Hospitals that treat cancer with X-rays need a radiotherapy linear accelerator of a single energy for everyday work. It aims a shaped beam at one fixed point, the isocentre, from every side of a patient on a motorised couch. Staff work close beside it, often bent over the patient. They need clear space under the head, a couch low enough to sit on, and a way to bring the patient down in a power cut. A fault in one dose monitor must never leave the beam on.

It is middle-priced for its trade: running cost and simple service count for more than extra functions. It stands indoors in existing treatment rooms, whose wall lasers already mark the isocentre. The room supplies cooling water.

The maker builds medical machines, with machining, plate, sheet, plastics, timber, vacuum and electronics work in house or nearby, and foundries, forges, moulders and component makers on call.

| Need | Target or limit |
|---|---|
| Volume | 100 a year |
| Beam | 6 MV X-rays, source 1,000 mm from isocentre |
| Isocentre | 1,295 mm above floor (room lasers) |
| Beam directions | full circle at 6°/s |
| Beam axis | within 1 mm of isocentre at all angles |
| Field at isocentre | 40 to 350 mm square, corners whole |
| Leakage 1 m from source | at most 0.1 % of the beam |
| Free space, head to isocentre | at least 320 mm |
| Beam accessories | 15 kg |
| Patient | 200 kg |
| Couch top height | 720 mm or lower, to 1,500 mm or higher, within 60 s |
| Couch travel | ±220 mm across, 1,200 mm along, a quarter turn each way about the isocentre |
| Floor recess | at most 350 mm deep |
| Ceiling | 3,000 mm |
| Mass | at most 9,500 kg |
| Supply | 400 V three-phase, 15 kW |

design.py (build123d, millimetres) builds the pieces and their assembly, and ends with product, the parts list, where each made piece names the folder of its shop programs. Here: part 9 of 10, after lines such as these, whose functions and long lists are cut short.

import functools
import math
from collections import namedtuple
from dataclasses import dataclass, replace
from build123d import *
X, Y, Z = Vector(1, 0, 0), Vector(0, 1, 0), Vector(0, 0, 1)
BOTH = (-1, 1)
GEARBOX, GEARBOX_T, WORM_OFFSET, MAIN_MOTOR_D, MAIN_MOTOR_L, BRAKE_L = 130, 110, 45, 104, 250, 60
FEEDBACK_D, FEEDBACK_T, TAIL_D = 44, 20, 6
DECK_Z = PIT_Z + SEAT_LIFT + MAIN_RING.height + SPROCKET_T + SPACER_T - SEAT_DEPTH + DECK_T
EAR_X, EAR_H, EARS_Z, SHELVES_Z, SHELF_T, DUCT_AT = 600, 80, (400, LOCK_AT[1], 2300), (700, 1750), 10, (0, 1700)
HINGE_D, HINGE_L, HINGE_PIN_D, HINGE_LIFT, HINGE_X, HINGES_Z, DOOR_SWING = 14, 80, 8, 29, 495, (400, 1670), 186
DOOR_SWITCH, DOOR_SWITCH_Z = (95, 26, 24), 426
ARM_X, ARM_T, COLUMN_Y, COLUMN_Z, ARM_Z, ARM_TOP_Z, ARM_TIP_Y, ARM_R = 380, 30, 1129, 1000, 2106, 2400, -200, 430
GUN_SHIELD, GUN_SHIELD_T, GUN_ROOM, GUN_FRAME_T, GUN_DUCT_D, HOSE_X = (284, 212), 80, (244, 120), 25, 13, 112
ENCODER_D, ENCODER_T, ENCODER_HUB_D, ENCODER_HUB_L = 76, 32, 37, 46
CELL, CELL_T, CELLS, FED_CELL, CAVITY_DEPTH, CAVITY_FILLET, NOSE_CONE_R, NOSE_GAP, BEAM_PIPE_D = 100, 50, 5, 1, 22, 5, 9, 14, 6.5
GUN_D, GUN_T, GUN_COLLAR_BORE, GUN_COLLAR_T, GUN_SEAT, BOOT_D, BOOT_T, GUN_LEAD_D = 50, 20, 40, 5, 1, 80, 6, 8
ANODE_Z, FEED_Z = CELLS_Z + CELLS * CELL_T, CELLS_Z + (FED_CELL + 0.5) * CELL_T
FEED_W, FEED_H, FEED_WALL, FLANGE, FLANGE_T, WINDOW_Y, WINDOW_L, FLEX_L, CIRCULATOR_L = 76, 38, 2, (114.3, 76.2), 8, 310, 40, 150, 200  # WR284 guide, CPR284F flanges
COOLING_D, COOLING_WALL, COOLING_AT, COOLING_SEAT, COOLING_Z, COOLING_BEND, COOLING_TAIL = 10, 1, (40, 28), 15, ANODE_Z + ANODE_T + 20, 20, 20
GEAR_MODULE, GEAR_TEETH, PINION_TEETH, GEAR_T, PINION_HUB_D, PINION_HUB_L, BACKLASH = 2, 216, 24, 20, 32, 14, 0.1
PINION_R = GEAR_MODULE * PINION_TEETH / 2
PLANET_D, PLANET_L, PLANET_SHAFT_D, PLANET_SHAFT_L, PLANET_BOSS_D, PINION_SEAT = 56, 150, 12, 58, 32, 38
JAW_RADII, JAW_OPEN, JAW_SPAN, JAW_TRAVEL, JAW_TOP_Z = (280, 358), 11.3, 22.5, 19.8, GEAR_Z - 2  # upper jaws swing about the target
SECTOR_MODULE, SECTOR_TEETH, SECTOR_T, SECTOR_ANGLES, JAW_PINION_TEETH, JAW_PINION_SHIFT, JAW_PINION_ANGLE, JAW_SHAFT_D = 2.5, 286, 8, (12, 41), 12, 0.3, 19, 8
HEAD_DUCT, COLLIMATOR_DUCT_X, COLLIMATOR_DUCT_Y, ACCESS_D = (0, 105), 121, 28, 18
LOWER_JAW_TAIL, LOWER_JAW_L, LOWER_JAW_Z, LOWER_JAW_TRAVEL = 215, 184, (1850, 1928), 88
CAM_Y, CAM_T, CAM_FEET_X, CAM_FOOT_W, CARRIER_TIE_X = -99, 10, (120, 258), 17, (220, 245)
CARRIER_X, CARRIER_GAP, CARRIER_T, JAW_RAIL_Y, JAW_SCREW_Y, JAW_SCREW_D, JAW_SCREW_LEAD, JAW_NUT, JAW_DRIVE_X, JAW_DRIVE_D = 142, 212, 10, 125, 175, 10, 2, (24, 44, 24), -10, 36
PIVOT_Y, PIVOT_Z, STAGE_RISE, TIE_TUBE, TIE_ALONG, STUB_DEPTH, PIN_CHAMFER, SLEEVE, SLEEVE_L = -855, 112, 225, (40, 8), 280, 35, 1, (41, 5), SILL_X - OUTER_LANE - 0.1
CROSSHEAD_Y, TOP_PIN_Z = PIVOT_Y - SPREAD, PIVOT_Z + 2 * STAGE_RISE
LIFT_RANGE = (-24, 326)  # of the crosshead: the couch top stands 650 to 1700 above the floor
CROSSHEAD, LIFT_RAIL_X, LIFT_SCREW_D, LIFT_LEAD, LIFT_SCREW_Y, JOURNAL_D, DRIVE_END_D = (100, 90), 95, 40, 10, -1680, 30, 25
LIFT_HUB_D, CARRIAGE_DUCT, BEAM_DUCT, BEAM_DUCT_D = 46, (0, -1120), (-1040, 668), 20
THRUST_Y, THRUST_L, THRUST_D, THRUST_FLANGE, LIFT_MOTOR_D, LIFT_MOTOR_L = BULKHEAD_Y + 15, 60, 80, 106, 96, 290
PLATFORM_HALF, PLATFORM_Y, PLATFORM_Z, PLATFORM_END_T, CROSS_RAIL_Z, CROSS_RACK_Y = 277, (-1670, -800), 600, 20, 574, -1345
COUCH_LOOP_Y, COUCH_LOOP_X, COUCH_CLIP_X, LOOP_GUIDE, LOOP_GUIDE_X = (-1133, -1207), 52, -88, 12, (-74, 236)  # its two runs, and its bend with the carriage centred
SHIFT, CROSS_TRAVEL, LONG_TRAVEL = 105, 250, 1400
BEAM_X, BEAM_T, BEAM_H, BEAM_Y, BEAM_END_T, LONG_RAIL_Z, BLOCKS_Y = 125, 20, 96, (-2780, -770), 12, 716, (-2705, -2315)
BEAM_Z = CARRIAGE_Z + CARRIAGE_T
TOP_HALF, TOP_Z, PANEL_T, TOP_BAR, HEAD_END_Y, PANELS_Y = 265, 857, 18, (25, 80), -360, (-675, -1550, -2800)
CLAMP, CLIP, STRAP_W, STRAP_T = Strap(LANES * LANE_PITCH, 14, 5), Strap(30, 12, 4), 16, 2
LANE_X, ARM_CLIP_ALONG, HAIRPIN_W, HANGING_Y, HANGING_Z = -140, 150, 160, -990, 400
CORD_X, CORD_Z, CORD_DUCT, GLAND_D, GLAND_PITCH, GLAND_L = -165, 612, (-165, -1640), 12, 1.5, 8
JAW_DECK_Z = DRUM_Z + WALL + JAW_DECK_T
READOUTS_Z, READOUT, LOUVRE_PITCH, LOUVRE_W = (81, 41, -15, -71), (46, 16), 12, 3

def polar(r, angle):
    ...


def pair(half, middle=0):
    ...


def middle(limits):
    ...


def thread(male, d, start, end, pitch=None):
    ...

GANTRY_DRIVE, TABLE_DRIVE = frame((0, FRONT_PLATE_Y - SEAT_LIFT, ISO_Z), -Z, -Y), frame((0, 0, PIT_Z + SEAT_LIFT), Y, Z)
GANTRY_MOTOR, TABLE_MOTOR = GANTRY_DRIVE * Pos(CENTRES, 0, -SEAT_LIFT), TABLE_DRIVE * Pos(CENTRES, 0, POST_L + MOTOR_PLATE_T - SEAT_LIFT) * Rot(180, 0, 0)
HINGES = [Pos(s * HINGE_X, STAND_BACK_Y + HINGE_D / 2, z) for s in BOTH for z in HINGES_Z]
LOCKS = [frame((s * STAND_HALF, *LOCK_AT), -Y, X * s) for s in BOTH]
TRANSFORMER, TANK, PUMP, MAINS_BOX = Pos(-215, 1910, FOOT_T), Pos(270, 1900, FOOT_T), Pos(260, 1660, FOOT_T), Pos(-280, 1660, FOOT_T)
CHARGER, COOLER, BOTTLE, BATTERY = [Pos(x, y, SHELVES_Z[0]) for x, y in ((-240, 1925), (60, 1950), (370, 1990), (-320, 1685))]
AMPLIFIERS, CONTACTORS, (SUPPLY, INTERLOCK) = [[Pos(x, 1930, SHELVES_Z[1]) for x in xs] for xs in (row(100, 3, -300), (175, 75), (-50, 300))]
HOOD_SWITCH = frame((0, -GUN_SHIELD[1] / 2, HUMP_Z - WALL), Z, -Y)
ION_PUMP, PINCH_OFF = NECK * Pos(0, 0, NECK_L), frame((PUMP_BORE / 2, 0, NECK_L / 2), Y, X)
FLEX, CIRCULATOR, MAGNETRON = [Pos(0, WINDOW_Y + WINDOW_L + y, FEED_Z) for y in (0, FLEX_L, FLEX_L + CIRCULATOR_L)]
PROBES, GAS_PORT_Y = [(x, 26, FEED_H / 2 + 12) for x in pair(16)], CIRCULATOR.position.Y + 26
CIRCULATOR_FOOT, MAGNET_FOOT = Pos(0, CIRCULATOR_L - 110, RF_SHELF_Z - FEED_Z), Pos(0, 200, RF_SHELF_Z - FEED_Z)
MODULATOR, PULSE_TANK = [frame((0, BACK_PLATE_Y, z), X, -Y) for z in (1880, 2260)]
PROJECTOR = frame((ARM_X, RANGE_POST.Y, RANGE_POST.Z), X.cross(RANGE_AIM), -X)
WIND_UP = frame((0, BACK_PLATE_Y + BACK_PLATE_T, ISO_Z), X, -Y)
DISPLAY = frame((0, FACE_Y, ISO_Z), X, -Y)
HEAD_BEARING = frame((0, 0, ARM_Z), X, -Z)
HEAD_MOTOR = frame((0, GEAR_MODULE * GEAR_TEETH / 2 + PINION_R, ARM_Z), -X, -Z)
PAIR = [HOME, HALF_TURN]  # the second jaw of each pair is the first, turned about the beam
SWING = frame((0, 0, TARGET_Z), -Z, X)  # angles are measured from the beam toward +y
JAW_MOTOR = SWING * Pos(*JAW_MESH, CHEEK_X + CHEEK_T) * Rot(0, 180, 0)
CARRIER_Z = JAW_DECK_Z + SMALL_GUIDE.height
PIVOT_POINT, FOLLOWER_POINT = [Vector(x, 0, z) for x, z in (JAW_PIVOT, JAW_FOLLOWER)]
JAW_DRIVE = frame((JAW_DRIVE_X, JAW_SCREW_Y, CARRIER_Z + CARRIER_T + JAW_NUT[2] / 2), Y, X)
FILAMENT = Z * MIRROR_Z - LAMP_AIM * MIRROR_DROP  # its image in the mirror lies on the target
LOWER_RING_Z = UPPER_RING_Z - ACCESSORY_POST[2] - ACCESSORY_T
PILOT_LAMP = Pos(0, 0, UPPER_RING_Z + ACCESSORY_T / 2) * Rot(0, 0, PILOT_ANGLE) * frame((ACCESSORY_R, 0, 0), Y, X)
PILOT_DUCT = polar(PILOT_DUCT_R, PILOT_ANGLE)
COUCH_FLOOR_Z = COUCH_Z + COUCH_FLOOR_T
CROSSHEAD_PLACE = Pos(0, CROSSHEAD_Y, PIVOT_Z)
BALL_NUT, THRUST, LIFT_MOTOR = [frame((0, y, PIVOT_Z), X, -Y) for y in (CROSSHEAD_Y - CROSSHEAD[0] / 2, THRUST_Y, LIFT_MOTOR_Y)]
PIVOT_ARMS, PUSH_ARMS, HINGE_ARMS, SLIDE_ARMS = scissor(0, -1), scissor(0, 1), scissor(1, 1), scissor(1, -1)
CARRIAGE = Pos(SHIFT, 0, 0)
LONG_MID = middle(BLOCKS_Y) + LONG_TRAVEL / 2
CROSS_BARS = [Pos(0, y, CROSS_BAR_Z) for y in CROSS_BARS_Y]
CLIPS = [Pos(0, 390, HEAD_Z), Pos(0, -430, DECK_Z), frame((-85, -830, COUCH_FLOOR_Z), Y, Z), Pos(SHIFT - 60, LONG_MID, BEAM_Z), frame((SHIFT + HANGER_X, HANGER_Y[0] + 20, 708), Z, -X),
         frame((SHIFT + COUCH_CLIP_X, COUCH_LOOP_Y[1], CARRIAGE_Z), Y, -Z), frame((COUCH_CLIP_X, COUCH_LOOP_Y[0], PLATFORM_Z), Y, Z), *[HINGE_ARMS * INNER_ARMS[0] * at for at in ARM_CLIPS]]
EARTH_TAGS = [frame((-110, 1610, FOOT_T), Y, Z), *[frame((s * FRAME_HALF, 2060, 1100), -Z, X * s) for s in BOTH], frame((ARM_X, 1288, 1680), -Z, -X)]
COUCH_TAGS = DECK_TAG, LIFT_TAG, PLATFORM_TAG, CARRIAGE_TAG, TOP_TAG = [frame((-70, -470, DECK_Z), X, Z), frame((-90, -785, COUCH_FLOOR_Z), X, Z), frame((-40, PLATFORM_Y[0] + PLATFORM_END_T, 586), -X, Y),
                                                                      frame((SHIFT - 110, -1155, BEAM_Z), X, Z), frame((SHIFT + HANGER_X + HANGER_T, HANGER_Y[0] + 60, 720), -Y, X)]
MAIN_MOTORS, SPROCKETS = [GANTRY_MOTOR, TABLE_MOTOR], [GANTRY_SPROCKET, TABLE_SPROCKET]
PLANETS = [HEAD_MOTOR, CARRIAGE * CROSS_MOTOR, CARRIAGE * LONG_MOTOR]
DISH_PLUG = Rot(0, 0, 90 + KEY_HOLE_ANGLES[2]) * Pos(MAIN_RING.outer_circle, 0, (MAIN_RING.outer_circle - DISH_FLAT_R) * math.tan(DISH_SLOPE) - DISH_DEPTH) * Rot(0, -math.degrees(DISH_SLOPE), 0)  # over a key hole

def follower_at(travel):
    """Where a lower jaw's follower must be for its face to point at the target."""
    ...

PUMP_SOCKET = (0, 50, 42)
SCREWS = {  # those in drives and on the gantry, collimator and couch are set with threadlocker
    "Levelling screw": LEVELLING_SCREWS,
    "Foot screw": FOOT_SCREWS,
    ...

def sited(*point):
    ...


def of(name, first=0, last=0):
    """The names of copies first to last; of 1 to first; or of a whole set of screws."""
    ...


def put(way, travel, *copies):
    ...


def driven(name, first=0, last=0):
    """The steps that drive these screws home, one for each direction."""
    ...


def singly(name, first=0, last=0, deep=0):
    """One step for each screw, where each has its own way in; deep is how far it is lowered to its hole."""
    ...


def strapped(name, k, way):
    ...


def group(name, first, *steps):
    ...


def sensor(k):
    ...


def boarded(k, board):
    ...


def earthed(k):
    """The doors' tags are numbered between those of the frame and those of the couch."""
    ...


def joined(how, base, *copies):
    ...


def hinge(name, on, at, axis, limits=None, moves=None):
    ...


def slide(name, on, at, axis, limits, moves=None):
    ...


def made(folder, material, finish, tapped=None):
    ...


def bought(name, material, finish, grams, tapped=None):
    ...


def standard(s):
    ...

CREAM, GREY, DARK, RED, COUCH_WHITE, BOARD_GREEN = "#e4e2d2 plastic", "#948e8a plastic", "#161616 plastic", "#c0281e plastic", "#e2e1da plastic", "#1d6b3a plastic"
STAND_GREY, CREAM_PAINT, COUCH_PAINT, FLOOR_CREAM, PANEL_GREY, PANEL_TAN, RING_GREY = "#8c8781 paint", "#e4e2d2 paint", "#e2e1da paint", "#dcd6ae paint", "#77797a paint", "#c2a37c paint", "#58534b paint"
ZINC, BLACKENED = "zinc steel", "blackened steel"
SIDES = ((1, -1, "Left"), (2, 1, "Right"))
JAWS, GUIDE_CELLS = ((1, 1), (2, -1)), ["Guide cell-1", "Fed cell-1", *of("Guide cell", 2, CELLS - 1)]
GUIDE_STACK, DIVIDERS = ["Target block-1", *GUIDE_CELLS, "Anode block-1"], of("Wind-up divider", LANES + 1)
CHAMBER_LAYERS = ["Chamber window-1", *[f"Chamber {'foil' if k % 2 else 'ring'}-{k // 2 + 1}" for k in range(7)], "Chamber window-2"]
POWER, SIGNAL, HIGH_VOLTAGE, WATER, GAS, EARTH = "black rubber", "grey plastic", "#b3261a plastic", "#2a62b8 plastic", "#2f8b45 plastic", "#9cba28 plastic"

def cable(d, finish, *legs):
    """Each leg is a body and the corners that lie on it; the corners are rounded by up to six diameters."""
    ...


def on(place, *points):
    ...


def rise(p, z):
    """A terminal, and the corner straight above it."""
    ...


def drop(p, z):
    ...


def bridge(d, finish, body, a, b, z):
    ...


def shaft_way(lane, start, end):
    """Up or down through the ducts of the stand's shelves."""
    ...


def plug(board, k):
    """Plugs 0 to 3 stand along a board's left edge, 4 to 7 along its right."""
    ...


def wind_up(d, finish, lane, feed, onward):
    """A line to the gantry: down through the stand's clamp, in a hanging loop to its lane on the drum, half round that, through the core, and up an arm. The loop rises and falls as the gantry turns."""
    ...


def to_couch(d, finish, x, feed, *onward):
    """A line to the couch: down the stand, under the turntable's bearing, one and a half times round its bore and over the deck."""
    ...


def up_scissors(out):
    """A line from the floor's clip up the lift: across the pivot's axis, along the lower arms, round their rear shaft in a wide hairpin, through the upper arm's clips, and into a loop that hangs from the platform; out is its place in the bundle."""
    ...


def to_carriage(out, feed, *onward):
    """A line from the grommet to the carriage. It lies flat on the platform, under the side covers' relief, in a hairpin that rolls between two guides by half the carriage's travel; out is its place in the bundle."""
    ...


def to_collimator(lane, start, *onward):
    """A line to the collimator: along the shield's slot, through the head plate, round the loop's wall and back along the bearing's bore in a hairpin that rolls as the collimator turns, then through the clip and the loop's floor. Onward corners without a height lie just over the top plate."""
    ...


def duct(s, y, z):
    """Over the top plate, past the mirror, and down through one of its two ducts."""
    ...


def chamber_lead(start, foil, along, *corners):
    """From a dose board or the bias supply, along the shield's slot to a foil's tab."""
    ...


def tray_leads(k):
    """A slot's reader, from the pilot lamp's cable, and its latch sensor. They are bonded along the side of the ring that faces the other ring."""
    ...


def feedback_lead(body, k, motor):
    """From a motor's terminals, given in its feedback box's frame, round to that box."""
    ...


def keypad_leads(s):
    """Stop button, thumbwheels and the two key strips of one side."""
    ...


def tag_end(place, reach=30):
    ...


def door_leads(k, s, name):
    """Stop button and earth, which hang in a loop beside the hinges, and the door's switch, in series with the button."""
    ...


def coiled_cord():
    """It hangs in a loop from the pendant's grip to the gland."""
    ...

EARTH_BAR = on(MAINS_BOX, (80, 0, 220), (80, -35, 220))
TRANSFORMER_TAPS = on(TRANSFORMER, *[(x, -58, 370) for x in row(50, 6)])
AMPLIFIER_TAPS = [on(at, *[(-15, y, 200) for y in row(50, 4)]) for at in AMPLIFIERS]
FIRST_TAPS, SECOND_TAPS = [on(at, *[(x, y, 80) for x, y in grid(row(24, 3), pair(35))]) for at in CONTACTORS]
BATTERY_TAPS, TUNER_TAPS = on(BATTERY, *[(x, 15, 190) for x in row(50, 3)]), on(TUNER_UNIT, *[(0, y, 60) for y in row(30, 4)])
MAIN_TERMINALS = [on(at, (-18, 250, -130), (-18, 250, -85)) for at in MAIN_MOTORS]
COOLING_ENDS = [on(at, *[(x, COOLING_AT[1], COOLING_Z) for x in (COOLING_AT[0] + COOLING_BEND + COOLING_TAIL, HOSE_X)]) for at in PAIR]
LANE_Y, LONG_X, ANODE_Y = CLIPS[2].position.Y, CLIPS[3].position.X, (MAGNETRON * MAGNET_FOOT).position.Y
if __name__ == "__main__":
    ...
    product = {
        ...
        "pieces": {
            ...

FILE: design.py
            "Foot panel": made("foot_panel", "plywood", PANEL_GREY),
            "Treatment panel screw": {**standard(SCREWS["Treatment panel screw"]), "finish": PANEL_TAN},
            "Foot panel screw": {**standard(SCREWS["Foot panel screw"]), "finish": PANEL_GREY},
            "Cable clamp": bought("cable clamp 112 x 14, cushioned", "steel", ZINC, 43),
            "Cable clip": bought("cable clip 30 x 12, cushioned", "steel", ZINC, 20),
            "Earth tag": bought("insulated earth lug M6 for 6 mm2", "copper", "tin", 2),
            "Earth nut": {"bought": "ISO7040 M6"},
            "Cord gland": bought("cable gland M12 x 1.5 for cords of 3 to 6.5", "plastic", DARK, 4, [thread(True, GLAND_D, (0, 0, 0), (0, 0, -GLAND_L), GLAND_PITCH)]),
        },
        "bodies": {
            "base": [],
            "right door": ["Right door-1", *of("Hinge socket", 3, 4), "Recess dish-2", *of("Recess screw", 5, 8), *of("Recess nut", 5, 8), "Stand stop button-2", "Stand stop contacts-2",
                "Lock housing-2", "Lock ring-2", "Earth tag-6", "Door earth screw-2", "Earth nut-2"],
            "left door": ["Left door-1", *of("Hinge socket", 2), "Recess dish-1", *of("Recess screw", 4), *of("Recess nut", 4), "Stand stop button-1", "Stand stop contacts-1", "Lock housing-1",
                "Lock ring-1", "Earth tag-5", "Door earth screw-1", "Earth nut-1"],
            "left lock": ["Lock knob-1", "Lock tongue-1"],
            "right lock": ["Lock knob-2", "Lock tongue-2"],
            "gantry": [*of("Dose board", 2), *of("Driver board", 2), *of("Board standoff", 5, 16), *of("Board screw", 5, 16), *of("Board standoff", 21, 24), *of("Board screw", 21, 24),
                "Main inner ring-1", "Chain wheel-1", "Bearing spacer-1", *of("Hub dowel", 2), "Wind-up flange-1", "Wind-up core-1", *DIVIDERS, *of("Wind-up screw"), "Encoder case-1", *of("Encoder screw"),
                *of("Gantry hub screw"), "Feedback box-3", *of("Feedback screw", 5, 6), "Gantry back plate-1", *of("Gantry arm", 2), "Head plate-1", "Microwave shelf-1", "Hood bow-1",
                *of("Rib block", 4), *of("Rear weight", 2), *of("Front weight", 2), "Shield base-1", "Shield ring-1", "Shield collar-1", "Shield cap-1", "Shield crown-1", *of("Weight stud"), *of("Shield stud"),
                *of("Head dowel"), *of("Primary dowel"), *of("Guide dowel"), *of("Large washer", 8), *of("Large nut", 8), *CHAMBER_LAYERS, *of("Chamber standoff"), *of("Chamber screw"),
                "Primary collimator-1", "Flattening filter-1", *of("Filter screw"), *of("Primary screw"), *GUIDE_STACK, "Target-1", *of("Channel plug", 4), *of("Side cavity", CELLS),
                *of("Tuning post", 2 * CELLS), "Feed guide-1", "Window collar-1", "Pump neck-1", "Pinch-off tube-1", *of("Cooling tube", 2), "Ion pump-1", "Gun collar-1", "Electron gun-1", *of("Guide screw"), "Microwave window-1",
                "Circulator-1", "Magnetron-1", "Magnetron magnet-1", *of("Window screw"), *of("Magnetron screw"), *of("Microwave screw"), "Frequency control-1", "Range projector-1",
                *of("Shelf unit screw"), "Modulator-1", "Pulse transformer-1", *of("Pulse unit screw"), *of("Hump standoff"), *of("Hump screw"), *of("Cover washer", 20), "Weight bead-1",
                *of("Scale index", 2), *of("Index screw"), *of("Index nut", 4),
                "Planetary gearmotor-1", "Motor mount-1", *of("Planetary screw", 4), *of("Mount screw", 2), "Head outer ring-1", *of("Head ring screw"), "Right rear hood-1",
                "Left rear hood-1", "Head hood-1", "Head skirt-1", "Right rear tray-1", "Left rear tray-1", "Right side shell-1", "Left side shell-1", "Weight cover-1", "Belt strip-1",
                "Apron-1", "Head pan-1", "Throat panel-1", "Weight inset-1", "Collimator shroud-1", *of("Column rib", 2), *of("Arm rib", 2), *of("Rib screw"), *of("Latch block", 2),
                *of("Latch knob", 2), *of("Back standoff"), *of("Hood standoff"), *of("Skirt standoff"), *of("Pan standoff"), *of("Bezel standoff"), *of("Apron standoff"),
                *of("Weight standoff"), *of("Back screw"), *of("Hood screw"), *of("Skirt screw"), *of("Pan screw"), *of("Apron screw"), *of("Weight cover screw"), "Display bezel-1",
                *of("Display grille", 2), "Dial mask-1", "Dial-1", *of("Readout", 4), *of("Bezel screw"), "Face plaque-1", "Weight plaque-1", "Nose plaque-1", *of("Cable clamp", 2, 3),
                *of("Clamp screw", 3, 6), "Cable clip-1", *of("Clip screw", 2), "Earth tag-4", "Earth screw-4", "Gun boot-1", "Gun shield-1", "Gun frame-1", "Shield lid-1", *of("Shield lid screw"), "Door switch-3", *of("Hood switch screw"),
                       "Trim weight-1", *of("Trim weight screw"), "Flexible guide-1", *of("Circulator screw"), "Loop wall-1", *of("Loop wall screw")],
            "carriage": ["Driver board-3", *of("Board standoff", 17, 20), *of("Board screw", 17, 20), "Feedback box-4", *of("Feedback screw", 7, 8), "Planetary gearmotor-2", "Motor mount-2",
                *of("Planetary screw", 5, 8), *of("Mount screw", 3, 4), *of("Cross block", 2), *of("Cross washer", 8), *of("Carriage end", 2), *of("Carriage end screw"),
                "Carriage floor-1", *of("Carriage screw"), *of("Beam side", 2), *of("Beam end", 2), *of("Beam screw"), *of("Beam end screw"), *of("Brake strip", 2), *of("Brake strip screw"),
                *of("Long rail", 2), *of("Long rail screw"), *of("Long stop", 4), *of("Long stop screw"), "Long rack-1", *of("Long rack screw"), "Right side cover-1", "Right keypad-1", "Left side cover-1",
                "Left keypad-1", *of("Cover standoff"), *of("Side cover screw"), *of("Couch stop button", 2), *of("Couch stop contacts", 2), *of("Key strip", 4), *of("Thumbwheels", 2),
                *of("Keypad screw"), *of("Keypad nut", 4), "Pendant hook-1", *of("Hook standoff"), *of("Hook screw"), "Pendant-1", "Cable clip-4", *of("Clip screw", 7, 8), "Cord gland-1",
                         "Left beam lid-1", "Right beam lid-1", *of("Beam lid screw"), "Cable clip-6", *of("Clip screw", 11, 12), "Earth tag-10", "Earth screw-8"],
            "turntable": ["Main inner ring-2", "Chain wheel-2", "Bearing spacer-2", *of("Deck screw"), *of("Hub dowel", 3, 4), "Feedback box-10", *of("Feedback screw", 19, 20), "Turntable deck-1", "Floor ring-1",
                "Floor dish-1", *of("Floor standoff"), *of("Floor ring screw"), *of("Dish screw"), *of("Couch riser", 2), *of("Couch toe", 2), "Couch floor-1", *of("Couch sill", 2),
                "Dish cap-1", *of("Dish cap screw"), "Lift bulkhead-1", *of("Lift gusset", 2),
                *of("Pivot lug", 2), *of("Lift stop", 2), *of("Riser screw"), *of("Lift rail", 2), *of("Lift rail screw"), "Thrust block-1", *of("Thrust screw"), "Lift gearmotor-1",
                *of("Lift motor screw"), *of("Flanged bush", 9, 12), "Couch base cover-1", "Bellows-1", *of("Bellows foot screw"), *of("Cable clip", 2, 3), *of("Clip screw", 3, 6), "Dish plug-1", *of("Earth tag", 7, 8), *of("Earth screw", 5, 6)],
            "gantry motor": ["Main output-1", "Sprocket-1", "Sprocket set screw-1"],
            "turntable motor": ["Main output-2", "Sprocket-2", "Sprocket set screw-2"],
            "top": ["Feedback box-5", *of("Feedback screw", 9, 10), "Planetary gearmotor-3", *of("Large block", 3, 6), *of("Block washer", 9, 24), "Saddle-1", *of("Saddle cheek", 2),
                "Motor hanger-1", *of("Saddle screw"), *of("Hanger screw"), *of("Hanger motor screw"), *of("Saddle cheek screw"), *of("Top bar", 2), *of("Cross bar", len(CROSS_BARS)), *of("Top bar screw"),
                *of("Cross bar screw"), *of("Front side rail", 2), *of("Rear side rail", 2), *of("Side rail screw"), "Head end-1", *of("Head end screw"), "Treatment panel-1", "Foot panel-1",
                *of("Top bar dowel"), *of("Head bracket", 2), *of("Rail stop", 2), *of("Rail stop screw"), *of("Strap screw"), *of("Treatment panel screw"), *of("Foot panel screw"), "Cable clip-5", *of("Clip screw", 9, 10), "Earth tag-11", "Earth screw-9"],

            "collimator": [*of("Feedback box", 6, 9), *of("Feedback screw", 11, 18), "Head inner ring-1", "Ring gear-1", *of("Gear screw"), *of("Gear dowel"), "Collimator top plate-1", *of("Collimator pillar", 4),
                *of("Pillar screw"), *of("Jaw cheek", 2), *of("Cheek screw"), *of("Jaw gearmotor", 2), *of("Jaw motor screw"), "Jaw deck-1", *of("Jaw deck screw"), *of("Jaw rail", 2),
                *of("Jaw rail screw"), *of("Jaw stop"), *of("Jaw screw gearmotor", 2), *of("Jaw drive angle", 2), *of("Drive face screw"), *of("Drive angle screw"), "Field mirror-1",
                "Field lamp-1", *of("Optics screw"), "Collimator drum-1", "Drum ledge-1", "Collimator scale-1", "Crosshair-1", "Interface plate-1", "Upper accessory ring-1",
                "Lower accessory ring-1", *of("Accessory post", 2), *of("Tray rail", 4), *of("Plunger body", 2), *of("Plunger pin", 2), "Pilot lamp-1", *of("Upper ring screw"),
                *of("Post screw"), *of("Tray rail screw"), *of("Tray reader", 2), *of("Reader screw"), *of("Accessory dowel"), *of("Crosshair screw"), *of("Drum screw"), *of("Jaw cam", 2), *of("Jaw cam screw"),
                           "Lamp bracket-1", *of("Lamp washer", 4), *of("Lamp screw"), *of("Short gear screw"), *of("Top plate screw"), "Loop floor-1", "Loop clip-1", *of("Loop standoff"), *of("Loop floor screw"), *of("Loop clip screw")],
            "collimator motor": ["Planetary output-1", "Pinion-1", "Pinion set screw-1"],
            "lateral motor": ["Planetary output-2", "Pinion-2", "Pinion set screw-2"],
            "longitudinal motor": ["Planetary output-3", "Pinion-3", "Pinion set screw-3"],
            "upper jaw 1": ["Upper jaw-1", "Jaw sector-1", *of("Track roller", 4)],
            "upper jaw 2": ["Upper jaw-2", "Jaw sector-2", *of("Track roller", 5, 8)],
            "upper jaw 1 motor": ["Jaw output-1", "Jaw pinion-1", "Jaw set screw-1"],
            "upper jaw 2 motor": ["Jaw output-2", "Jaw pinion-2", "Jaw set screw-2"],
            "lower jaw 1": [*of("Small block", 2), "Jaw carrier-1", *of("Jaw lug", 2), *of("Jaw bush", 2), *of("Lower jaw screw", 4), *of("Carrier screw", 8), "Jaw nut-1", *of("Jaw nut screw", 2)],
            "lower jaw 2": [*of("Small block", 3, 4), "Jaw carrier-2", *of("Jaw lug", 3, 4), *of("Jaw bush", 3, 4), *of("Lower jaw screw", 5, 8), *of("Carrier screw", 9, 16), "Jaw nut-2", *of("Jaw nut screw", 3, 4)],
            "lower jaw 1 tilt": ["Lower jaw-1", *of("Jaw trunnion", 2), "Track roller-9"],
            "lower jaw 2 tilt": ["Lower jaw-2", *of("Jaw trunnion", 3, 4), "Track roller-10"],
            "lower jaw 1 screw": ["Jaw screw-1"],
            "lower jaw 2 screw": ["Jaw screw-2"],
            "crosshead": [*of("Large block", 2), *of("Block washer", 8), "Crosshead-1", *of("Crosshead screw"), *of("Crosshead set screw"), "Ball nut-1", *of("Ball nut screw"), *of("Stub pin", 2)],
            "lift screw": ["Lift screw-1", "Thrust race-1", "Lock nut-1", "Lift output-1", "Lift set screw-1"],
            "pivot arms": [*of("Outer arm", 2), *of("Arm set screw", 4), *of("Centre set screw", 2), "Scissor shaft-1", "Centre shaft-1", *of("Pivot pin", 2)],
            "slide arms": [*of("Outer arm", 3, 4), *of("Arm set screw", 5, 8), *of("Centre set screw", 3, 4), *of("Flanged bush", 13, 14), "Scissor shaft-2", "Centre shaft-2", "Platform shaft-2"],
            "push arms": [*of("Inner arm", 2), "Arm tie-1", *of("Flanged bush", 4), *of("Centre bush", 2)],
            "hinge arms": [*of("Inner arm", 3, 4), "Arm tie-2", *of("Flanged bush", 5, 8), *of("Centre bush", 3, 4), *of("Cable clip", 8, 9), *of("Clip screw", 15, 18)],
            "platform": ["Platform shaft-1", *of("Pivot sleeve", 2), *of("Bellows top screw"), "Platform lip-1", *of("Platform side", 2), *of("Platform end", 2), *of("Platform set screw"),
                "Platform channel-1", "Platform cover-1", *of("Platform cover screw"), "Cross rack-1", *of("Cross rack screw"), *of("Cross rail", 2), *of("Cross rail screw"), *of("Cross stop", 4), *of("Cross stop screw"),
                         "Platform grommet-1", *of("Loop guide", 2), *of("Loop guide screw"), "Cable clip-7", *of("Clip screw", 13, 14), *of("Recess nut", 9, 10), "Earth tag-9", "Earth screw-7"],
        },
        "joins": [
            *joined("weld", "Base plate-1", *of("Base web", 2), "Pit wall-1", "Seat ring-2"), *joined("weld", "Stand pad-1", *of("Base web", 2)), *joined("weld", "Pit wall-1", "Floor rim-1"),
            *joined("weld", "Stand foot-1", "Stand front plate-1", *of("Stand side frame", 2)), *joined("weld", "Stand front plate-1", *of("Stand side frame", 2), *of("Lock keeper", 6), "Seat ring-1"),
            *joined("weld", "Right front cover-1", *of("Cover lug", 3)), *joined("weld", "Left front cover-1", *of("Cover lug", 4, 6)),
            *[join for side_frame in of("Stand side frame", 2) for join in joined("weld", side_frame, "Lower shelf-1", "Upper shelf-1", "Stand tie-1")],
            *[join for k, _, name in SIDES for join in (*joined("weld", f"Stand side frame-{3 - k}", *of("Hinge pin", 2 * k - 1, 2 * k)), *joined("weld", f"{name} door-1", *of("Hinge socket", 2 * k - 1, 2 * k)))],
            *[join for k in (1, 2) for join in joined("weld", f"Gantry arm-{k}", "Gantry back plate-1", "Head plate-1", "Microwave shelf-1", "Hood bow-1", f"Rib block-{3 - k}", f"Rib block-{5 - k}")],
            *joined("weld", "Wind-up core-1", "Wind-up flange-1", *DIVIDERS),
            *[join for k in (1, 2) for join in (*joined("press", f"Bearing spacer-{k}", *of("Hub dowel", 2 * k - 1, 2 * k)), *joined("press", f"Top bar-{k}", *of("Top bar dowel", 2 * k - 1, 2 * k)))],
            *[join for seat, name in (("Head plate-1", "Head"), ("Shield base-1", "Primary"), ("Primary collimator-1", "Guide"), ("Ring gear-1", "Gear"), ("Jaw deck-1", "Accessory")) for join in joined("press", seat, *of(f"{name} dowel"))],
            *[[a, b, "glue"] for a, b in zip(CHAMBER_LAYERS, CHAMBER_LAYERS[1:])],
            *[[a, b, "braze"] for a, b in zip(GUIDE_STACK, GUIDE_STACK[1:])],
            *[[cup, cell, "braze"] for cup, cell in zip(of("Side cavity", CELLS), GUIDE_CELLS)],
            *[[post, cup, "braze"] for post, cup in zip(of("Tuning post", 2 * CELLS), 2 * of("Side cavity", CELLS))],
            *joined("braze", "Target block-1", "Target-1", *of("Channel plug", 4)), *[join for tube in of("Cooling tube", 2) for join in joined("braze", tube, *GUIDE_STACK)],
            *joined("braze", "Feed guide-1", "Fed cell-1", "Window collar-1", "Pump neck-1"), *joined("braze", "Pump neck-1", "Pinch-off tube-1"), *joined("braze", "Anode block-1", "Gun collar-1"),
            *joined("weld", "Gun collar-1", "Electron gun-1"), *joined("glue", "Electron gun-1", "Gun boot-1"), *joined("weld", "Window collar-1", "Microwave window-1"), *joined("weld", "Pump neck-1", "Ion pump-1"),
            *joined("glue", "Right side shell-1", "Column rib-1", "Arm rib-1"), *joined("glue", "Left side shell-1", "Column rib-2", "Arm rib-2"),
            *joined("glue", "Head skirt-1", "Belt strip-1", *of("Latch block", 2), "Nose plaque-1"), *joined("glue", "Head pan-1", "Collimator shroud-1"),
            *joined("glue", "Drum ledge-1", "Collimator drum-1", "Collimator scale-1"), *joined("glue", "Weight inset-1", "Weight plaque-1"), *joined("glue", "Weight cover-1", "Weight bead-1"),
            *joined("glue", "Weight cover-1", "Weight inset-1"),  # by hook-and-loop tape, as the cover's screws lie under it
            *joined("glue", "Dial-1", "Dial mask-1", *of("Readout", 4)), *joined("glue", "Throat panel-1", "Face plaque-1"),
            *[join for k in (1, 2) for join in joined("weld", f"Couch sill-{k}", "Couch floor-1", f"Couch toe-{3 - k}", "Lift bulkhead-1")],
            *joined("weld", "Couch floor-1", *of("Couch toe", 2), *of("Pivot lug", 2), *of("Lift stop", 2), "Lift bulkhead-1", *of("Lift gusset", 2)), *joined("weld", "Lift bulkhead-1", *of("Lift gusset", 2)),
            *joined("weld", "Platform channel-1", *of("Platform side", 2)), *[[f"Head bracket-{k}", f"Top bar-{k}", "weld"] for k in (1, 2)],
            *joined("weld", "Arm tie-1", *of("Inner arm", 2)), *joined("weld", "Arm tie-2", *of("Inner arm", 3, 4)),
            *[[f"Flanged bush-{k + 1}", f"Inner arm-{k // 4 * 2 + k % 2 + 1}", "press"] for k in range(8)], *[[f"Centre bush-{k}", f"Inner arm-{k}", "press"] for k in range(1, 5)],
            *[[bush, seat, "press"] for bush, seat in zip(of("Flanged bush", 9, 12), ("Couch sill-2", "Couch sill-1", *of("Pivot lug", 2)))],
            *joined("weld", "Platform lip-1", *of("Platform side", 2), *of("Platform end", 2)), *[join for end in of("Platform end", 2) for join in joined("weld", end, *of("Platform side", 2))],
            *joined("glue", "Left keypad-1", "Left side cover-1", *of("Key strip", 2)), *joined("glue", "Right keypad-1", "Right side cover-1", *of("Key strip", 3, 4)),
            *joined("glue", "Upper accessory ring-1", "Pilot lamp-1"), *joined("rests", "Pendant hook-1", "Pendant-1"),
            *[[f"Jaw bush-{k}", f"Jaw lug-{k}", "press"] for k in range(1, 5)], *joined("snap", "Floor dish-1", "Dish plug-1"), *joined("snap", "Platform cover-1", "Platform grommet-1"),
        ],
        "joints": [
            hinge("gantry", "base", GANTRY_DRIVE.position, Y, (-185, 185)),
            hinge("collimator", "gantry", HEAD_BEARING.position, Z, (-165, 165)),
            *[hinge(f"upper jaw {k}", "collimator", SWING.position, X * s, (-JAW_TRAVEL, 0)) for k, s in JAWS],
            *[slide(f"lower jaw {k}", "collimator", (s * CARRIER_X, 0, CARRIER_Z), X * s, (-LOWER_JAW_TRAVEL, 0)) for k, s in JAWS],
            *[hinge(f"lower jaw {k} tilt", f"lower jaw {k}", on(PAIR[k - 1], PIVOT_POINT)[0], Y * s) for k, s in JAWS],
            hinge("turntable", "base", TABLE_DRIVE.position, Z, (-95, 95)),
            slide("lift", "turntable", CROSSHEAD_PLACE.position, Y, LIFT_RANGE, "crosshead"),
            hinge("pivot arms", "turntable", (0, PIVOT_Y, PIVOT_Z), X),
            hinge("push arms", "pivot arms", PIVOT_ARMS.position, X),
            hinge("hinge arms", "pivot arms", (0, CROSSHEAD_Y, PIVOT_Z + STAGE_RISE), X),
            hinge("slide arms", "hinge arms", HINGE_ARMS.position, X),
            hinge("platform", "hinge arms", (0, PIVOT_Y, TOP_PIN_Z), X),
            slide("lateral", "platform", (SHIFT, middle(PLATFORM_Y), CROSS_RAIL_Z), X, pair(CROSS_TRAVEL, -SHIFT), "carriage"),
            slide("longitudinal", "carriage", (SHIFT, middle(BLOCKS_Y), LONG_RAIL_Z), Y, (0, LONG_TRAVEL), "top"),
            hinge("gantry motor", "base", GANTRY_MOTOR.position, Y),
            hinge("turntable motor", "base", TABLE_MOTOR.position, Z),
            hinge("collimator motor", "gantry", HEAD_MOTOR.position, Z),
            *[hinge(f"upper jaw {k} motor", "collimator", (PAIR[k - 1] * JAW_MOTOR).position, X * s) for k, s in JAWS],
            *[hinge(f"lower jaw {k} screw", "collimator", (PAIR[k - 1] * JAW_DRIVE).position, X * s) for k, s in JAWS],
            hinge("lift screw", "turntable", THRUST.position, Y),
            hinge("lateral motor", "carriage", PLANETS[1].position, Y),
            hinge("longitudinal motor", "top", PLANETS[2].position, X),
            *[joint for k, s, name in SIDES for door, lock in [(f"{name.lower()} door", f"{name.lower()} lock")] for joint in (
                {**hinge(door, "base", HINGES[2 * k - 1].position, Z * s, (0, DOOR_SWING)), "after": {lock: 90}, "holds_by": "hand"},
                {**hinge(lock, door, LOCKS[k - 1].position, X, (0, 90)), "holds_by": [f"Lock knob-{k}", f"Lock housing-{k}"]})],
        ],
        "loops": [
            {"between": ["push arms", "crosshead"], "at": sited(CROSSHEAD_PLACE.position), "axis": list(X)},
            {"between": ["push arms", "slide arms"], "at": sited(0, PIVOT_Y, PIVOT_Z + STAGE_RISE), "axis": list(X)},
            {"between": ["platform", "slide arms"], "type": "slot", "at": sited(0, CROSSHEAD_Y, TOP_PIN_Z), "axis": list(X), "along": list(Y)},
            *[{"between": ["collimator", f"lower jaw {k} tilt"], "type": "slot", "at": sited(*on(PAIR[k - 1], FOLLOWER_POINT + Y * CAM_Y)), "axis": list(Y), "along": list(*on(PAIR[k - 1], (follower_at(LOWER_JAW_TRAVEL) - FOLLOWER_POINT).normalized()))} for k, _ in JAWS],
        ],
        "stops": [
            *[{"joint": f"lower jaw {k}", "at": at, "between": [f"Small block-{block}", f"Jaw stop-{stop}"]} for k, block, stops in ((1, 1, (3, 4)), (2, 4, (1, 2))) for at, stop in zip((0, -LOWER_JAW_TRAVEL), stops)],
            *[{"joint": "lift", "at": at, "between": ["Crosshead-1", stop]} for at, stop in zip(LIFT_RANGE, ("Lift stop-1", "Lift bulkhead-1"))],
            *[{"joint": "lateral", "at": at, "between": ["Cross block-1", stop]} for at, stop in zip(pair(CROSS_TRAVEL, -SHIFT), of("Cross stop", 2))],
            *[{"joint": "longitudinal", "at": at, "between": [block, stop]} for at, block, stop in zip((0, LONG_TRAVEL), of("Large block", 3, 4), of("Long stop", 2))],
        ],
        "couples": [
            *[{"follows": f"{axis} motor", "drive": axis, "between": [f"Sprocket-{k}", f"Chain wheel-{k}"], "belt": f"Chain-{k}"} for k, axis in ((1, "gantry"), (2, "turntable"))],
            {"follows": "collimator motor", "drive": "collimator", "ratio": -GEAR_TEETH / PINION_TEETH, "between": ["Pinion-1", "Ring gear-1"]},
            *[{"follows": f"upper jaw {k} motor", "drive": f"upper jaw {k}", "ratio": -SECTOR_TEETH / JAW_PINION_TEETH, "between": [f"Jaw pinion-{k}", f"Jaw sector-{k}"]} for k, _ in JAWS],
            *[{"follows": f"lower jaw {k} screw", "drive": f"lower jaw {k}", "ratio": -360 / JAW_SCREW_LEAD, "between": [f"Jaw screw-{k}", f"Jaw nut-{k}"], "unit": True} for k, _ in JAWS],
            {"follows": "lift screw", "drive": "lift", "ratio": -360 / LIFT_LEAD, "between": ["Lift screw-1", "Ball nut-1"], "unit": True},
            {"follows": "lateral motor", "drive": "lateral", "ratio": math.degrees(1 / PINION_R), "between": ["Pinion-2", "Cross rack-1"]},
            {"follows": "longitudinal motor", "drive": "longitudinal", "ratio": -math.degrees(1 / PINION_R), "between": ["Pinion-3", "Long rack-1"]},
        ],
        "drives": [
            *[{"joint": axis, "by": [f"Main gearmotor-{k}", f"Main output-{k}"], "rated": 1500, "peak": 2400, "speed": 6, "brake": True} for k, axis in ((1, "gantry"), (2, "turntable"))],
            {"joint": "collimator", "by": ["Planetary gearmotor-1", "Planetary output-1"], "rated": 85, "peak": 130, "speed": 6, "brake": True},
            *[{"joint": f"upper jaw {k}", "by": [f"Jaw gearmotor-{k}", f"Jaw output-{k}"], "rated": 125, "peak": 190, "speed": 0.75} for k, _ in JAWS],
            *[{"joint": f"lower jaw {k}", "by": [f"Jaw screw gearmotor-{k}", f"Jaw screw-{k}"], "rated": 600, "peak": 900, "speed": 6.5} for k, _ in JAWS],
            {"joint": "lift", "by": ["Lift gearmotor-1", "Lift output-1"], "rated": 79000, "peak": 97000, "speed": 7.5, "brake": True},
            *[{"joint": axis, "by": [f"Planetary gearmotor-{k}", f"Planetary output-{k}"], "rated": 400, "peak": 600, "speed": speed, "brake": True} for k, axis, speed in ((2, "lateral", 40), (3, "longitudinal", 75))],
        ],
        "tools": [{"on": "Treatment panel-1", "at": sited(SHIFT, middle(PANELS_Y[:2]), TOP_Z), "payload_kg": 200}, {"on": "Lower accessory ring-1", "at": sited(0, 0, LOWER_RING_Z), "payload_kg": 15}],
        "slings": [["Bellows-1", "turntable", "platform"]],
        # Rails, all from the mains box (400 V 32 A) through the transformer (208 V 42 A) and its fuse terminals:
        #   208 V, always on: water pump 2 A, power supply 3 A, lowering unit 1 A, modulator 6 A
        #   208 V behind two contactors in series: charging supply 20 A (12 kV to the modulator), three servo amplifiers 6 A each (180 V, 12 A peak)
        #   24 V 25 A, power supply to interlock board: logic 2 A to all boards (fuse 3 A); drives 8 A to the gantry's and 6 A to the couch's boards, each behind a fuse of 10 A and a relay
        # Earth: from the mains box to the stand, its doors and the gantry, and to the couch's base, and from there to deck, platform, carriage and top, by leads of 6 mm2 across every moving joint; to each 180 V motor also by a core of its cable.
        # Gas pressure, tank level, water temperature and flow switches lie in series on one input of the interlock board, which then opens the contactors; their mirror contacts lie on another.
        # The building's mains cable and water hoses come up the stand's duct to the mains box and to the heat exchanger's two free ports.
        # Stop loop: two stand buttons, two stand door switches, two couch buttons, and the console with the room's door switch, in series on the interlock board;
        #   it drops both relays and both contactors, the brakes close, and the modulator discharges its network.
        # Amplifier 1, 2, 3: gantry, turntable and lift motor, each with its brake and feedback box in one cable. The lift's current limit follows its height.
        # The lift's cable passes the lowering unit, whose button puts motor and brake on the battery, downward only, whatever the mains and the stop loop do.
        # Driver board 1: collimator motor with brake, both upper jaw motors, their feedback; its trunk feeds the frequency control, which turns the magnetron's tuner by the circulator's two probes.
        # Driver board 2: both lower jaw motors, their feedback, field lamp, range projector, pilot lamp, and the gantry's encoder, which must agree with the motor's feedback box.
        #   Lamp and projector hang on the third channel's heavy switch.
        #   The pilot lamp's six cores also bring the two tray readers, with their latch sensors, to the inputs of its plug: the beam runs only with the planned wedge and tray home and latched.
        # Driver board 3: lateral and longitudinal motor with brakes and feedback, both keypads, pendant.
        # Each small motor's plug brings both potentiometers, which must agree, and the two limit switches in one closed loop.
        # Dose board 1: upper chamber, readouts, the modulator's trigger. Dose board 2: lower chamber, the modulator's enable. Both watch the bias, and either ends the beam.
        # Modulator, from its 208 V: heaters of thyratron, magnetron and gun (through the pulse transformer), magnet, ion pump 3 kV, chamber bias -500 V.
        #   The hood's switch lies in its cover interlock: with the hood off it discharges and can't be pulsed. The gun's lead is screened.
        # All boards and amplifiers share one RS-485 bus with the console.
        # On a board, only leads of one pin-out share a size of housing.
        "cables": [
            # stand
            bridge(16, POWER, "base", on(MAINS_BOX, (15, 45, 220))[0], TRANSFORMER_TAPS[0], 520),
            cable(16, POWER, ("base", *rise(TRANSFORMER_TAPS[1], 600), *shaft_way(4, 600, 2080), *drop(FIRST_TAPS[2], 2080))),
            bridge(16, POWER, "base", FIRST_TAPS[3], SECOND_TAPS[2], 1960),
            cable(8, POWER, ("base", *rise(TRANSFORMER_TAPS[2], 560), *shaft_way(9, 560, 1900), *drop(on(SUPPLY, (-30, -92, 74))[0], 1900))),
            bridge(8, POWER, "base", TRANSFORMER_TAPS[5], on(PUMP, (60, 20, 136))[0], 490),
            cable(8, POWER, ("base", *rise(TRANSFORMER_TAPS[3], 530), *shaft_way(3, 530, 1000), *drop(BATTERY_TAPS[0], 1000))),
            cable(12, POWER, ("base", *rise(SECOND_TAPS[3], 2040), *shaft_way(3, 2040, 1080), *drop(on(CHARGER, (-60, -120, 260))[0], 1080))),
            *[bridge(10, POWER, "base", SECOND_TAPS[1], taps[3], 2020 + 12 * k) for k, taps in enumerate(AMPLIFIER_TAPS[::-1])],
            bridge(8, POWER, "base", on(SUPPLY, (30, -92, 74))[0], plug(0, 0), 1910),
            *[bridge(5, SIGNAL, "base", plug(0, 1), taps[4], 1885) for taps in (FIRST_TAPS, SECOND_TAPS)],
            *[bridge(5, SIGNAL, "base", plug(0, 3), taps[2], 1990 + 6 * k) for k, taps in enumerate(AMPLIFIER_TAPS[::-1])],
            *[lead for which in SIDES for lead in door_leads(*which)],
            cable(5, EARTH, ("base", *rise(EARTH_BAR[0], 310), (-110, 1667, 310), *tag_end(EARTH_TAGS[0])[::-1])),
            cable(4, SIGNAL, ("base", *rise(plug(0, 1), 1870), *shaft_way(19, 1870, 1710), *drop(on(BOTTLE, (0, -30, 482))[0], 1710))),
            cable(4, SIGNAL, ("base", *on(BOTTLE, (-22, -30, 460), (-100, -30, 460), (-100, -30, 12)), *shaft_way(16, 712, 620), *drop(on(TANK, (-60, -60, 400))[0], 620))),
            bridge(4, SIGNAL, "base", on(TANK, (30, -80, 400))[0], on(PUMP, (10, 0, 140))[0], 510),
            cable(8, SIGNAL, ("base", *rise(plug(0, 7), 1950), *shaft_way(14, 1950, 380), *drop(on(MAINS_BOX, (70, 35, 220))[0], 380))),
            cable(10, POWER, ("base", *rise(AMPLIFIER_TAPS[0][0], 2050), *shaft_way(0, 2050, 640), (250, 1730, 470), *MAIN_TERMINALS[0])),
            cable(10, POWER, ("base", *rise(AMPLIFIER_TAPS[1][0], 2030), *shaft_way(1, 2030, 340), (-40, DUCT_AT[1], 300), (-40, DUCT_AT[1], -100), (-40, 1300, -100), MAIN_TERMINALS[1][0] + Y * 150, *MAIN_TERMINALS[1])),
            *[cable(4, SIGNAL, ("base", *on(at, (-20, 215, -75), (-20, 150, -75), (0, 90, -GEARBOX_T - 10), (0, FEEDBACK_D / 2, -GEARBOX_T - 10)))) for at in MAIN_MOTORS],
            cable(14, WATER, ("base", *on(TANK, (-140, 0, 85), (-220, 0, 85)), *on(PUMP, (-210, 0, 85), (-120, 0, 85)))),
            cable(12, WATER, ("base", *on(COOLER, (-22, -80, 40), (-22, -215, 40), (-22, -215, -140)), *drop(on(TANK, (0, 0, 425))[0], 560))),
            # through the gantry's bearing
            wind_up(8, POWER, 0, [*rise(TRANSFORMER_TAPS[4], 510), *shaft_way(8, 510, 1680)], [1630, (-290, 1290, 1630), (-290, 1290, 1700)]),
            wind_up(10, POWER, 1, [*rise(plug(0, 4), 1860), *shaft_way(18, 1860, 1640)], [2230, *drop(plug(3, 3), 2230)]),
            wind_up(12, HIGH_VOLTAGE, 2, [*rise(on(CHARGER, (120, -100, 300))[0], 1050), (-200, 1825, 1130), (-200, 1825, 1600)], [1630, (-250, 1260, 1630), (-250, 1260, 1700)]),
            wind_up(10, WATER, 3, [*rise(on(PUMP, (-72, 0, 180))[0], 330), *shaft_way(17, 330, 1560)], [2420, (200, 420, 2440), (120, 300, 2485), (HOSE_X, 165, COOLING_Z), *COOLING_ENDS[0][::-1]]),
            wind_up(10, WATER, 4, [*on(COOLER, (22, -80, 265), (22, -320, 265), (120, -320, 265)), (180, 1630, 1520)], [2300, (ARM_X - 10, 1085, 2300), (0, 1085, 2300), (0, ANODE_Y + 30, 2290), (0, ANODE_Y + 30, FEED_Z - 57)]),
            wind_up(6, GAS, 5, [*on(BOTTLE, (0, -50, 460), (0, -90, 460), (-90, -90, 560)), (280, 1900, 1480)], [FEED_Z - 30, (330, GAS_PORT_Y, FEED_Z), (FEED_W / 2, GAS_PORT_Y, FEED_Z)]),
            wind_up(5, EARTH, 6, [*rise(EARTH_BAR[1], 350), *shaft_way(15, 350, 1450)], [1600, *tag_end(EARTH_TAGS[3])[::-1]]),
            # gantry
            cable(10, WATER, ("gantry", *COOLING_ENDS[1], (-HOSE_X, 165, COOLING_Z), (-120, 300, 2485), (-130, 450, 2440), (-130, 590, 2200), *on(CIRCULATOR * CIRCULATOR_FOOT, (-50, 0, 74)))),
            cable(10, WATER, ("gantry", *on(CIRCULATOR * CIRCULATOR_FOOT, (0, 50, 74), (0, 130, 74)), (0, 760, 2300), (0, ANODE_Y - 30, 2290), (0, ANODE_Y - 30, FEED_Z - 57))),
            cable(12, HIGH_VOLTAGE, ("gantry", *on(MODULATOR, (270, 180, 70), (270, 330, 70)), *on(PULSE_TANK, (180, -50, 70)))),
            cable(12, HIGH_VOLTAGE, ("gantry", *on(PULSE_TANK, (80, 70, 205), (80, 70, 250)), (80, ANODE_Y + 150, FEED_Z), (25, ANODE_Y + 150, FEED_Z))),
            cable(GUN_LEAD_D, HIGH_VOLTAGE, ("gantry", *on(PULSE_TANK, (-80, 70, 205), (-80, 70, 260)), (-200, 1000, 2400), (-200, 450, 2460), (-70, 300, 2500), (-60, 210, 2575), (0, 150, COOLING_Z), (0, GUN_D / 2, COOLING_Z))),
            cable(4, SIGNAL, ("gantry", *on(HOOD_SWITCH, *[(-85, v, DOOR_SWITCH[2] / 2) for v in (DOOR_SWITCH[1] / 2, 150)]), (-150, 150, 2540), (-150, 300, 2470), (-230, 450, 2440), (-230, 1000, 2380), *on(MODULATOR, (-240, 380, 110), (-240, 180, 110)))),
            cable(6, POWER, ("gantry", *on(MODULATOR, (240, 180, 110), (240, 300, 110)), (240, ANODE_Y, 2200), (150, ANODE_Y, 2200))),
            cable(5, HIGH_VOLTAGE, ("gantry", *on(MODULATOR, (300, 180, 110), (300, 380, 110)), (300, 450, 2400), *on(ION_PUMP, Vector(PUMP_SOCKET) + Y * 80, PUMP_SOCKET))),
            *[cable(5, SIGNAL, ("gantry", *rise(plug(board, 3), 2260), *on(MODULATOR, (x, 380, 70), (x, 180, 70)))) for board, x in ((1, -270), (5, 210))],
            cable(8, POWER, ("gantry", *rise(plug(2, 0), 2270), (-200, 680, 2270), (200, 680, 2270), *drop(plug(5, 2), 2270))),
            cable(5, POWER, ("gantry", *rise(plug(2, 0), 2285), (-200, 665, 2285), (200, 665, 2285), *drop(TUNER_TAPS[2], 2285))),
            *[bridge(4, SIGNAL, "gantry", probe, end, 2480) for probe, end in zip(on(CIRCULATOR, *PROBES), TUNER_TAPS[1::-1])],
            cable(5, POWER, ("gantry", *rise(TUNER_TAPS[3], 2440), *on(MAGNETRON, (150, 50, 92), (0, 50, 92), (0, 110, 92)))),
            cable(4, SIGNAL, ("gantry", *rise(on(WIND_UP, (0, ENCODER_D / 2, ENCODER_T / 2))[0], 1400), (-100, 1280, 1450), (-330, 1150, 1600), (-330, 1150, 2215), *drop(plug(3, 1), 2215))),
            cable(4, POWER, ("gantry", *rise(plug(3, 6), 2175), (-215, 1020, 2175), (-215, 1112, 2175), (-215, 1112, 2088), (280, 1060, 2070), *on(PROJECTOR, (-70, 0, 14), (-12, 0, 14)))),
            bridge(8, POWER, "gantry", plug(3, 0), plug(2, 3), 2190), bridge(8, POWER, "gantry", plug(2, 0), plug(1, 2), 2195),
            cable(4, SIGNAL, ("gantry", *rise(plug(1, 1), 2245), (-240, 1120, 2245), (-240, 1120, 1620), (-180, 1110, 1480), (-180, 1082, 1420), *on(DISPLAY, (-100, READOUTS_Z[0], -12), (-READOUT[0] / 2 - 6, READOUTS_Z[0], -5)))),
            *[cable(4, POWER, ("gantry", *on(DISPLAY, *[(x, z, -6) for x, z in ((29, a), (44, a), (44, b), (29, b))]))) for a, b in zip(READOUTS_Z, READOUTS_Z[1:])],
            *[chamber_lead(plug(board, 4 + k), foil, along) for board, foil in ((1, 0), (5, 2)) for k, along in enumerate(pair(4))], chamber_lead(on(MODULATOR, (-300, 180, 110))[0], 1, 0, (-205, 1100), (-205, 480)),
            cable(6, POWER, ("gantry", *rise(plug(2, 4), 2240), (0, 440, 2240), (0, 350, 2195), (0, HEAD_MOTOR.position.Y + PLANET_D / 2 - 2, 2195))),
            feedback_lead("gantry", 3, (PLANET_D / 2, 0, -10)),
            # collimator
            *[to_collimator(k - 1, plug(2, 4 + k), *duct(s, s * COLLIMATOR_DUCT_Y, 2000), *drop(on(PAIR[k - 1] * JAW_MOTOR, (23, 85, -15))[0], 2000)) for k, s in JAWS],

            *[to_collimator(k + 1, plug(3, 3 + k), *duct(-s, s * COLLIMATOR_DUCT_Y, 1985), *on(PAIR[k - 1], (-125, JAW_SCREW_Y, 1985), (-125, JAW_SCREW_Y, 1925)), *drop(on(PAIR[k - 1] * JAW_DRIVE, (0, JAW_DRIVE_D / 2 - 1, -70))[0], 1925)) for k, s in JAWS],
            to_collimator(4, plug(3, 6), *duct(1, COLLIMATOR_DUCT_Y - 6, 1950), *drop(FILAMENT - Z * 15, 1950)),
            to_collimator(5, plug(3, 7), *duct(-1, 12, 2010), *drop((PILOT_DUCT[0], -162, JAW_DECK_Z + 18), 2010), *drop((*PILOT_DUCT, JAW_DECK_Z - 14), JAW_DECK_Z + 18), (*PILOT_DUCT, PILOT_LAMP.position.Z)),
            *tray_leads(0), *tray_leads(1),
            *[cable(3, SIGNAL, ("collimator", *on(at * JAW_MOTOR, (9, 60, -29), (9, 60, -40), (3, FEEDBACK_D / 2, -40)))) for at in PAIR],
            *[feedback_lead("collimator", k, (0, -JAW_DRIVE_D / 2 + 1, -22)) for k in (8, 9)],
            # couch
            cable(12, POWER, ("base", *rise(AMPLIFIER_TAPS[2][0], 2010), *shaft_way(2, 2010, 1040), *drop(BATTERY_TAPS[1], 1040))),
            to_couch(12, POWER, 8, [*rise(BATTERY_TAPS[2], 960), *shaft_way(2, 960, 320)], [(8, -800, COUCH_FLOOR_Z + 6), (130, -830, 50), (130, -900, PIVOT_Z), (LIFT_MOTOR_D / 2 - 1, -900, PIVOT_Z)]),
            feedback_lead("turntable", 10, (LIFT_MOTOR_D / 2 - 6, 0, -20)),
            to_couch(5, EARTH, -1, [*rise(EARTH_BAR[0], 290), (-1, DUCT_AT[1], 290)], [(-1, -700, COUCH_FLOOR_Z + 15), (-1, LIFT_TAG.position.Y, COUCH_FLOOR_Z + 15), *tag_end(LIFT_TAG, 20)[::-1]]),
            cable(5, EARTH, ("turntable", *tag_end(DECK_TAG, 22), (-21, -560, DECK_Z + 4), (-21, -560, COUCH_FLOOR_Z + 4), *tag_end(LIFT_TAG, 42)[::-1])),
            cable(5, EARTH, ("turntable", *tag_end(LIFT_TAG, 20), (-44, LANE_Y + 9, COUCH_FLOOR_Z + 6)), *up_scissors(9), ("platform", *drop((LANE_X + 15, COUCH_LOOP_Y[0] - 25, 586), HANGING_Z - 9), (-96, -1300, 586), *tag_end(PLATFORM_TAG)[::-1])),
            cable(5, EARTH, *to_carriage(-5, [*tag_end(PLATFORM_TAG, 40), (-106, -1260, 586), (LANE_X + 10, COUCH_LOOP_Y[0] - 5, 570)], (SHIFT, CARRIAGE_DUCT[1] - 12, 675), *tag_end(CARRIAGE_TAG)[::-1])),
            cable(5, EARTH, ("carriage", *tag_end(CARRIAGE_TAG, 16), (LONG_X - 8, LONG_MID - 50, BEAM_Z + 6)), ("top", (LONG_X - 8, -2750, BEAM_Z + 6), *tag_end(TOP_TAG, 143)[::-1])),
            to_couch(10, POWER, -9, [*rise(plug(0, 5), 1880), *shaft_way(12, 1880, 320)], [(-9, LANE_Y, COUCH_FLOOR_Z + 6)], *up_scissors(0),
                     *to_carriage(3, drop((LANE_X, COUCH_LOOP_Y[0] + 3, 545), HANGING_Z), (SHIFT, CARRIAGE_DUCT[1], 720), *drop(plug(4, 3), 720))),
            cable(6, POWER, ("carriage", *rise(plug(4, 4), 700), (SHIFT + 65, -1020, 700), (SHIFT + 65, -1070, 656), (SHIFT + 65, -1500, 656), (SHIFT + 20, -1500, 653))),
            cable(6, POWER, ("carriage", *rise(plug(4, 5), 705), (LONG_X - 30, -1050, 690), (LONG_X, -1100, BEAM_Z + 6), (LONG_X, LONG_MID - 50, BEAM_Z + 6)),
                  ("top", (LONG_X, -2740, BEAM_Z + 6), *on(CLIPS[4], (0, -120, CLIP.h / 2), (0, 45, CLIP.h / 2)), *on(PLANETS[2], (-65, 0, -80), (2 - PLANET_D / 2, 0, -80)))),
            feedback_lead("carriage", 4, (*polar(PLANET_D / 2, -40), -10)), feedback_lead("top", 5, (PLANET_D / 2, 0, -10)),
            *[lead for s in BOTH for lead in keypad_leads(s)],
            cable(4, POWER, ("carriage", *coiled_cord(), *on(CARRIAGE, (CORD_X, -1680, CORD_Z), (*CORD_DUCT, CORD_Z + 10), (*CORD_DUCT, 665), (CORD_X, BEAM_DUCT[0], BEAM_DUCT[1] - 4), (-90, BEAM_DUCT[0], BEAM_DUCT[1] - 4)), *drop(plug(4, 7), 712))),
        ],
        "order": [
            # base frame and turntable
            {"put": ["Base plate-1"]}, put(Z, 300, *of("Base web", 2), "Pit wall-1", "Seat ring-2"), put(Z, 50, "Stand pad-1", "Floor rim-1"), *driven("Levelling screw"),
            put(Z, 300, "Main outer ring-2", "Main inner ring-2"), *driven("Turntable ring screw"), put(Z, 250, "Chain wheel-2"), put(Z, 250, "Bearing spacer-2"), *driven("Hub dowel", 3, 4), put(Z, 120, *of("Motor post", 4)),
            *[group(f"main drive {k}", [f"Main gearmotor-{k}", f"Main output-{k}"], put(way, 90, f"Motor plate-{k}"), *driven("Gearbox screw", 4 * k - 3, 4 * k), put(way, 50, f"Sprocket-{k}"), *driven("Sprocket set screw", k, k), *sensor(k)) for k, way in ((1, -Y), (2, -Z))],
            {"put": ["@main drive 2"], "path": [[0, 40, 0], [0, 0, 250]]}, *driven("Turntable motor screw"), {"put": ["Chain-2"], "in_place": "wound"}, put(Z, 150, "Turntable deck-1"), *driven("Deck screw"), *strapped("Clip", 2, Z), *earthed(5),
            put(Z, 120, *of("Couch riser", 2)), *driven("Floor standoff"), group("floor cover", "Floor ring-1", put(-Z, 100, "Floor dish-1"), *driven("Dish screw"), put(Z, 100, "Dish cap-1"), *driven("Dish cap screw"), put(Plane(DISH_PLUG).z_dir, 100, "Dish plug-1")), put(Z, 120, "@floor cover"), *driven("Floor ring screw"),
            # stand
            put(Z, 50, "Stand foot-1"), put(-Y, 120, "Stand front plate-1"), put(-Y, 50, "Seat ring-1"), put(Y, 600, *of("Stand side frame", 2)), *strapped("Clamp", 1, -X), put(Y, 600, "Lower shelf-1", "Upper shelf-1", "Stand tie-1"), put(Y, 120, *of("Lock keeper", 6), *of("Hinge pin", 4)),
            *singly("Jack screw"), *[put(Z, 20, copy) for copy in of("Large washer", 9, 14)], *singly("Foot screw"), put(Y, 100, *of("Door switch", 2)), *driven("Door switch screw"),
            *earthed(1), *earthed(2), *earthed(3),
            put(-Y, 100, "Main outer ring-1", "Main inner ring-1"), *driven("Gantry ring screw"), put(-Y, 50, "Chain wheel-1"), put(-Y, 100, "Bearing spacer-1"), *driven("Hub dowel", 1, 2),
            put(-Y, 250, "@main drive 1"), *driven("Gantry motor screw"), {"put": ["Chain-1"], "in_place": "wound"},
            put(Y, 600, "Mains box-1", "Water pump-1"), *driven("Floor unit screw", 5, 12), put(Y, 400, "Transformer-1", "Water tank-1"), *singly("Floor unit screw", 1, 4, deep=440), *driven("Transformer screw"),
            put(Y, 600, "Lowering unit-1"), put(Y, 400, "Charging supply-1", "Heat exchanger-1", "Gas bottle-1"), *singly("Lower unit screw", deep=500), put(Y, 400, *of("Servo amplifier", 3), "Power supply-1", *of("Contactor", 2)), *driven("Upper unit screw"), *boarded(1, "Interlock board-1"),
            # gantry frame and counterweight
            group("wind-up", "Wind-up flange-1", put(Y, 50, "Wind-up core-1"), *[put(Y, 150, divider) for divider in DIVIDERS]),
            group("gantry frame", "Gantry back plate-1", put(-Y, 100, *of("Gantry arm", 2)), put(-Z, 100, "Head plate-1", "Microwave shelf-1"), put(Z, 200, "Hood bow-1"), put(-X, 60, "Rib block-1", "Rib block-3"), put(X, 60, "Rib block-2", "Rib block-4"), *driven("Back standoff"), *driven("Hood standoff"),
                  *strapped("Clamp", 2, X), *strapped("Clamp", 3, -X), *strapped("Clip", 1, Z), *earthed(4), *driven("Head dowel"), put(Y, 50, "@wind-up"), *driven("Wind-up screw")),
            put(-Y, 550, "@gantry frame"), *driven("Gantry hub screw"), *[put(-Y, 400, slab) for slab in (*of("Rear weight", 2), *of("Front weight", 2))], *driven("Weight stud"), put(-Y, 40, *of("Large washer", 4)), put(-Y, 40, *of("Large nut", 4)),
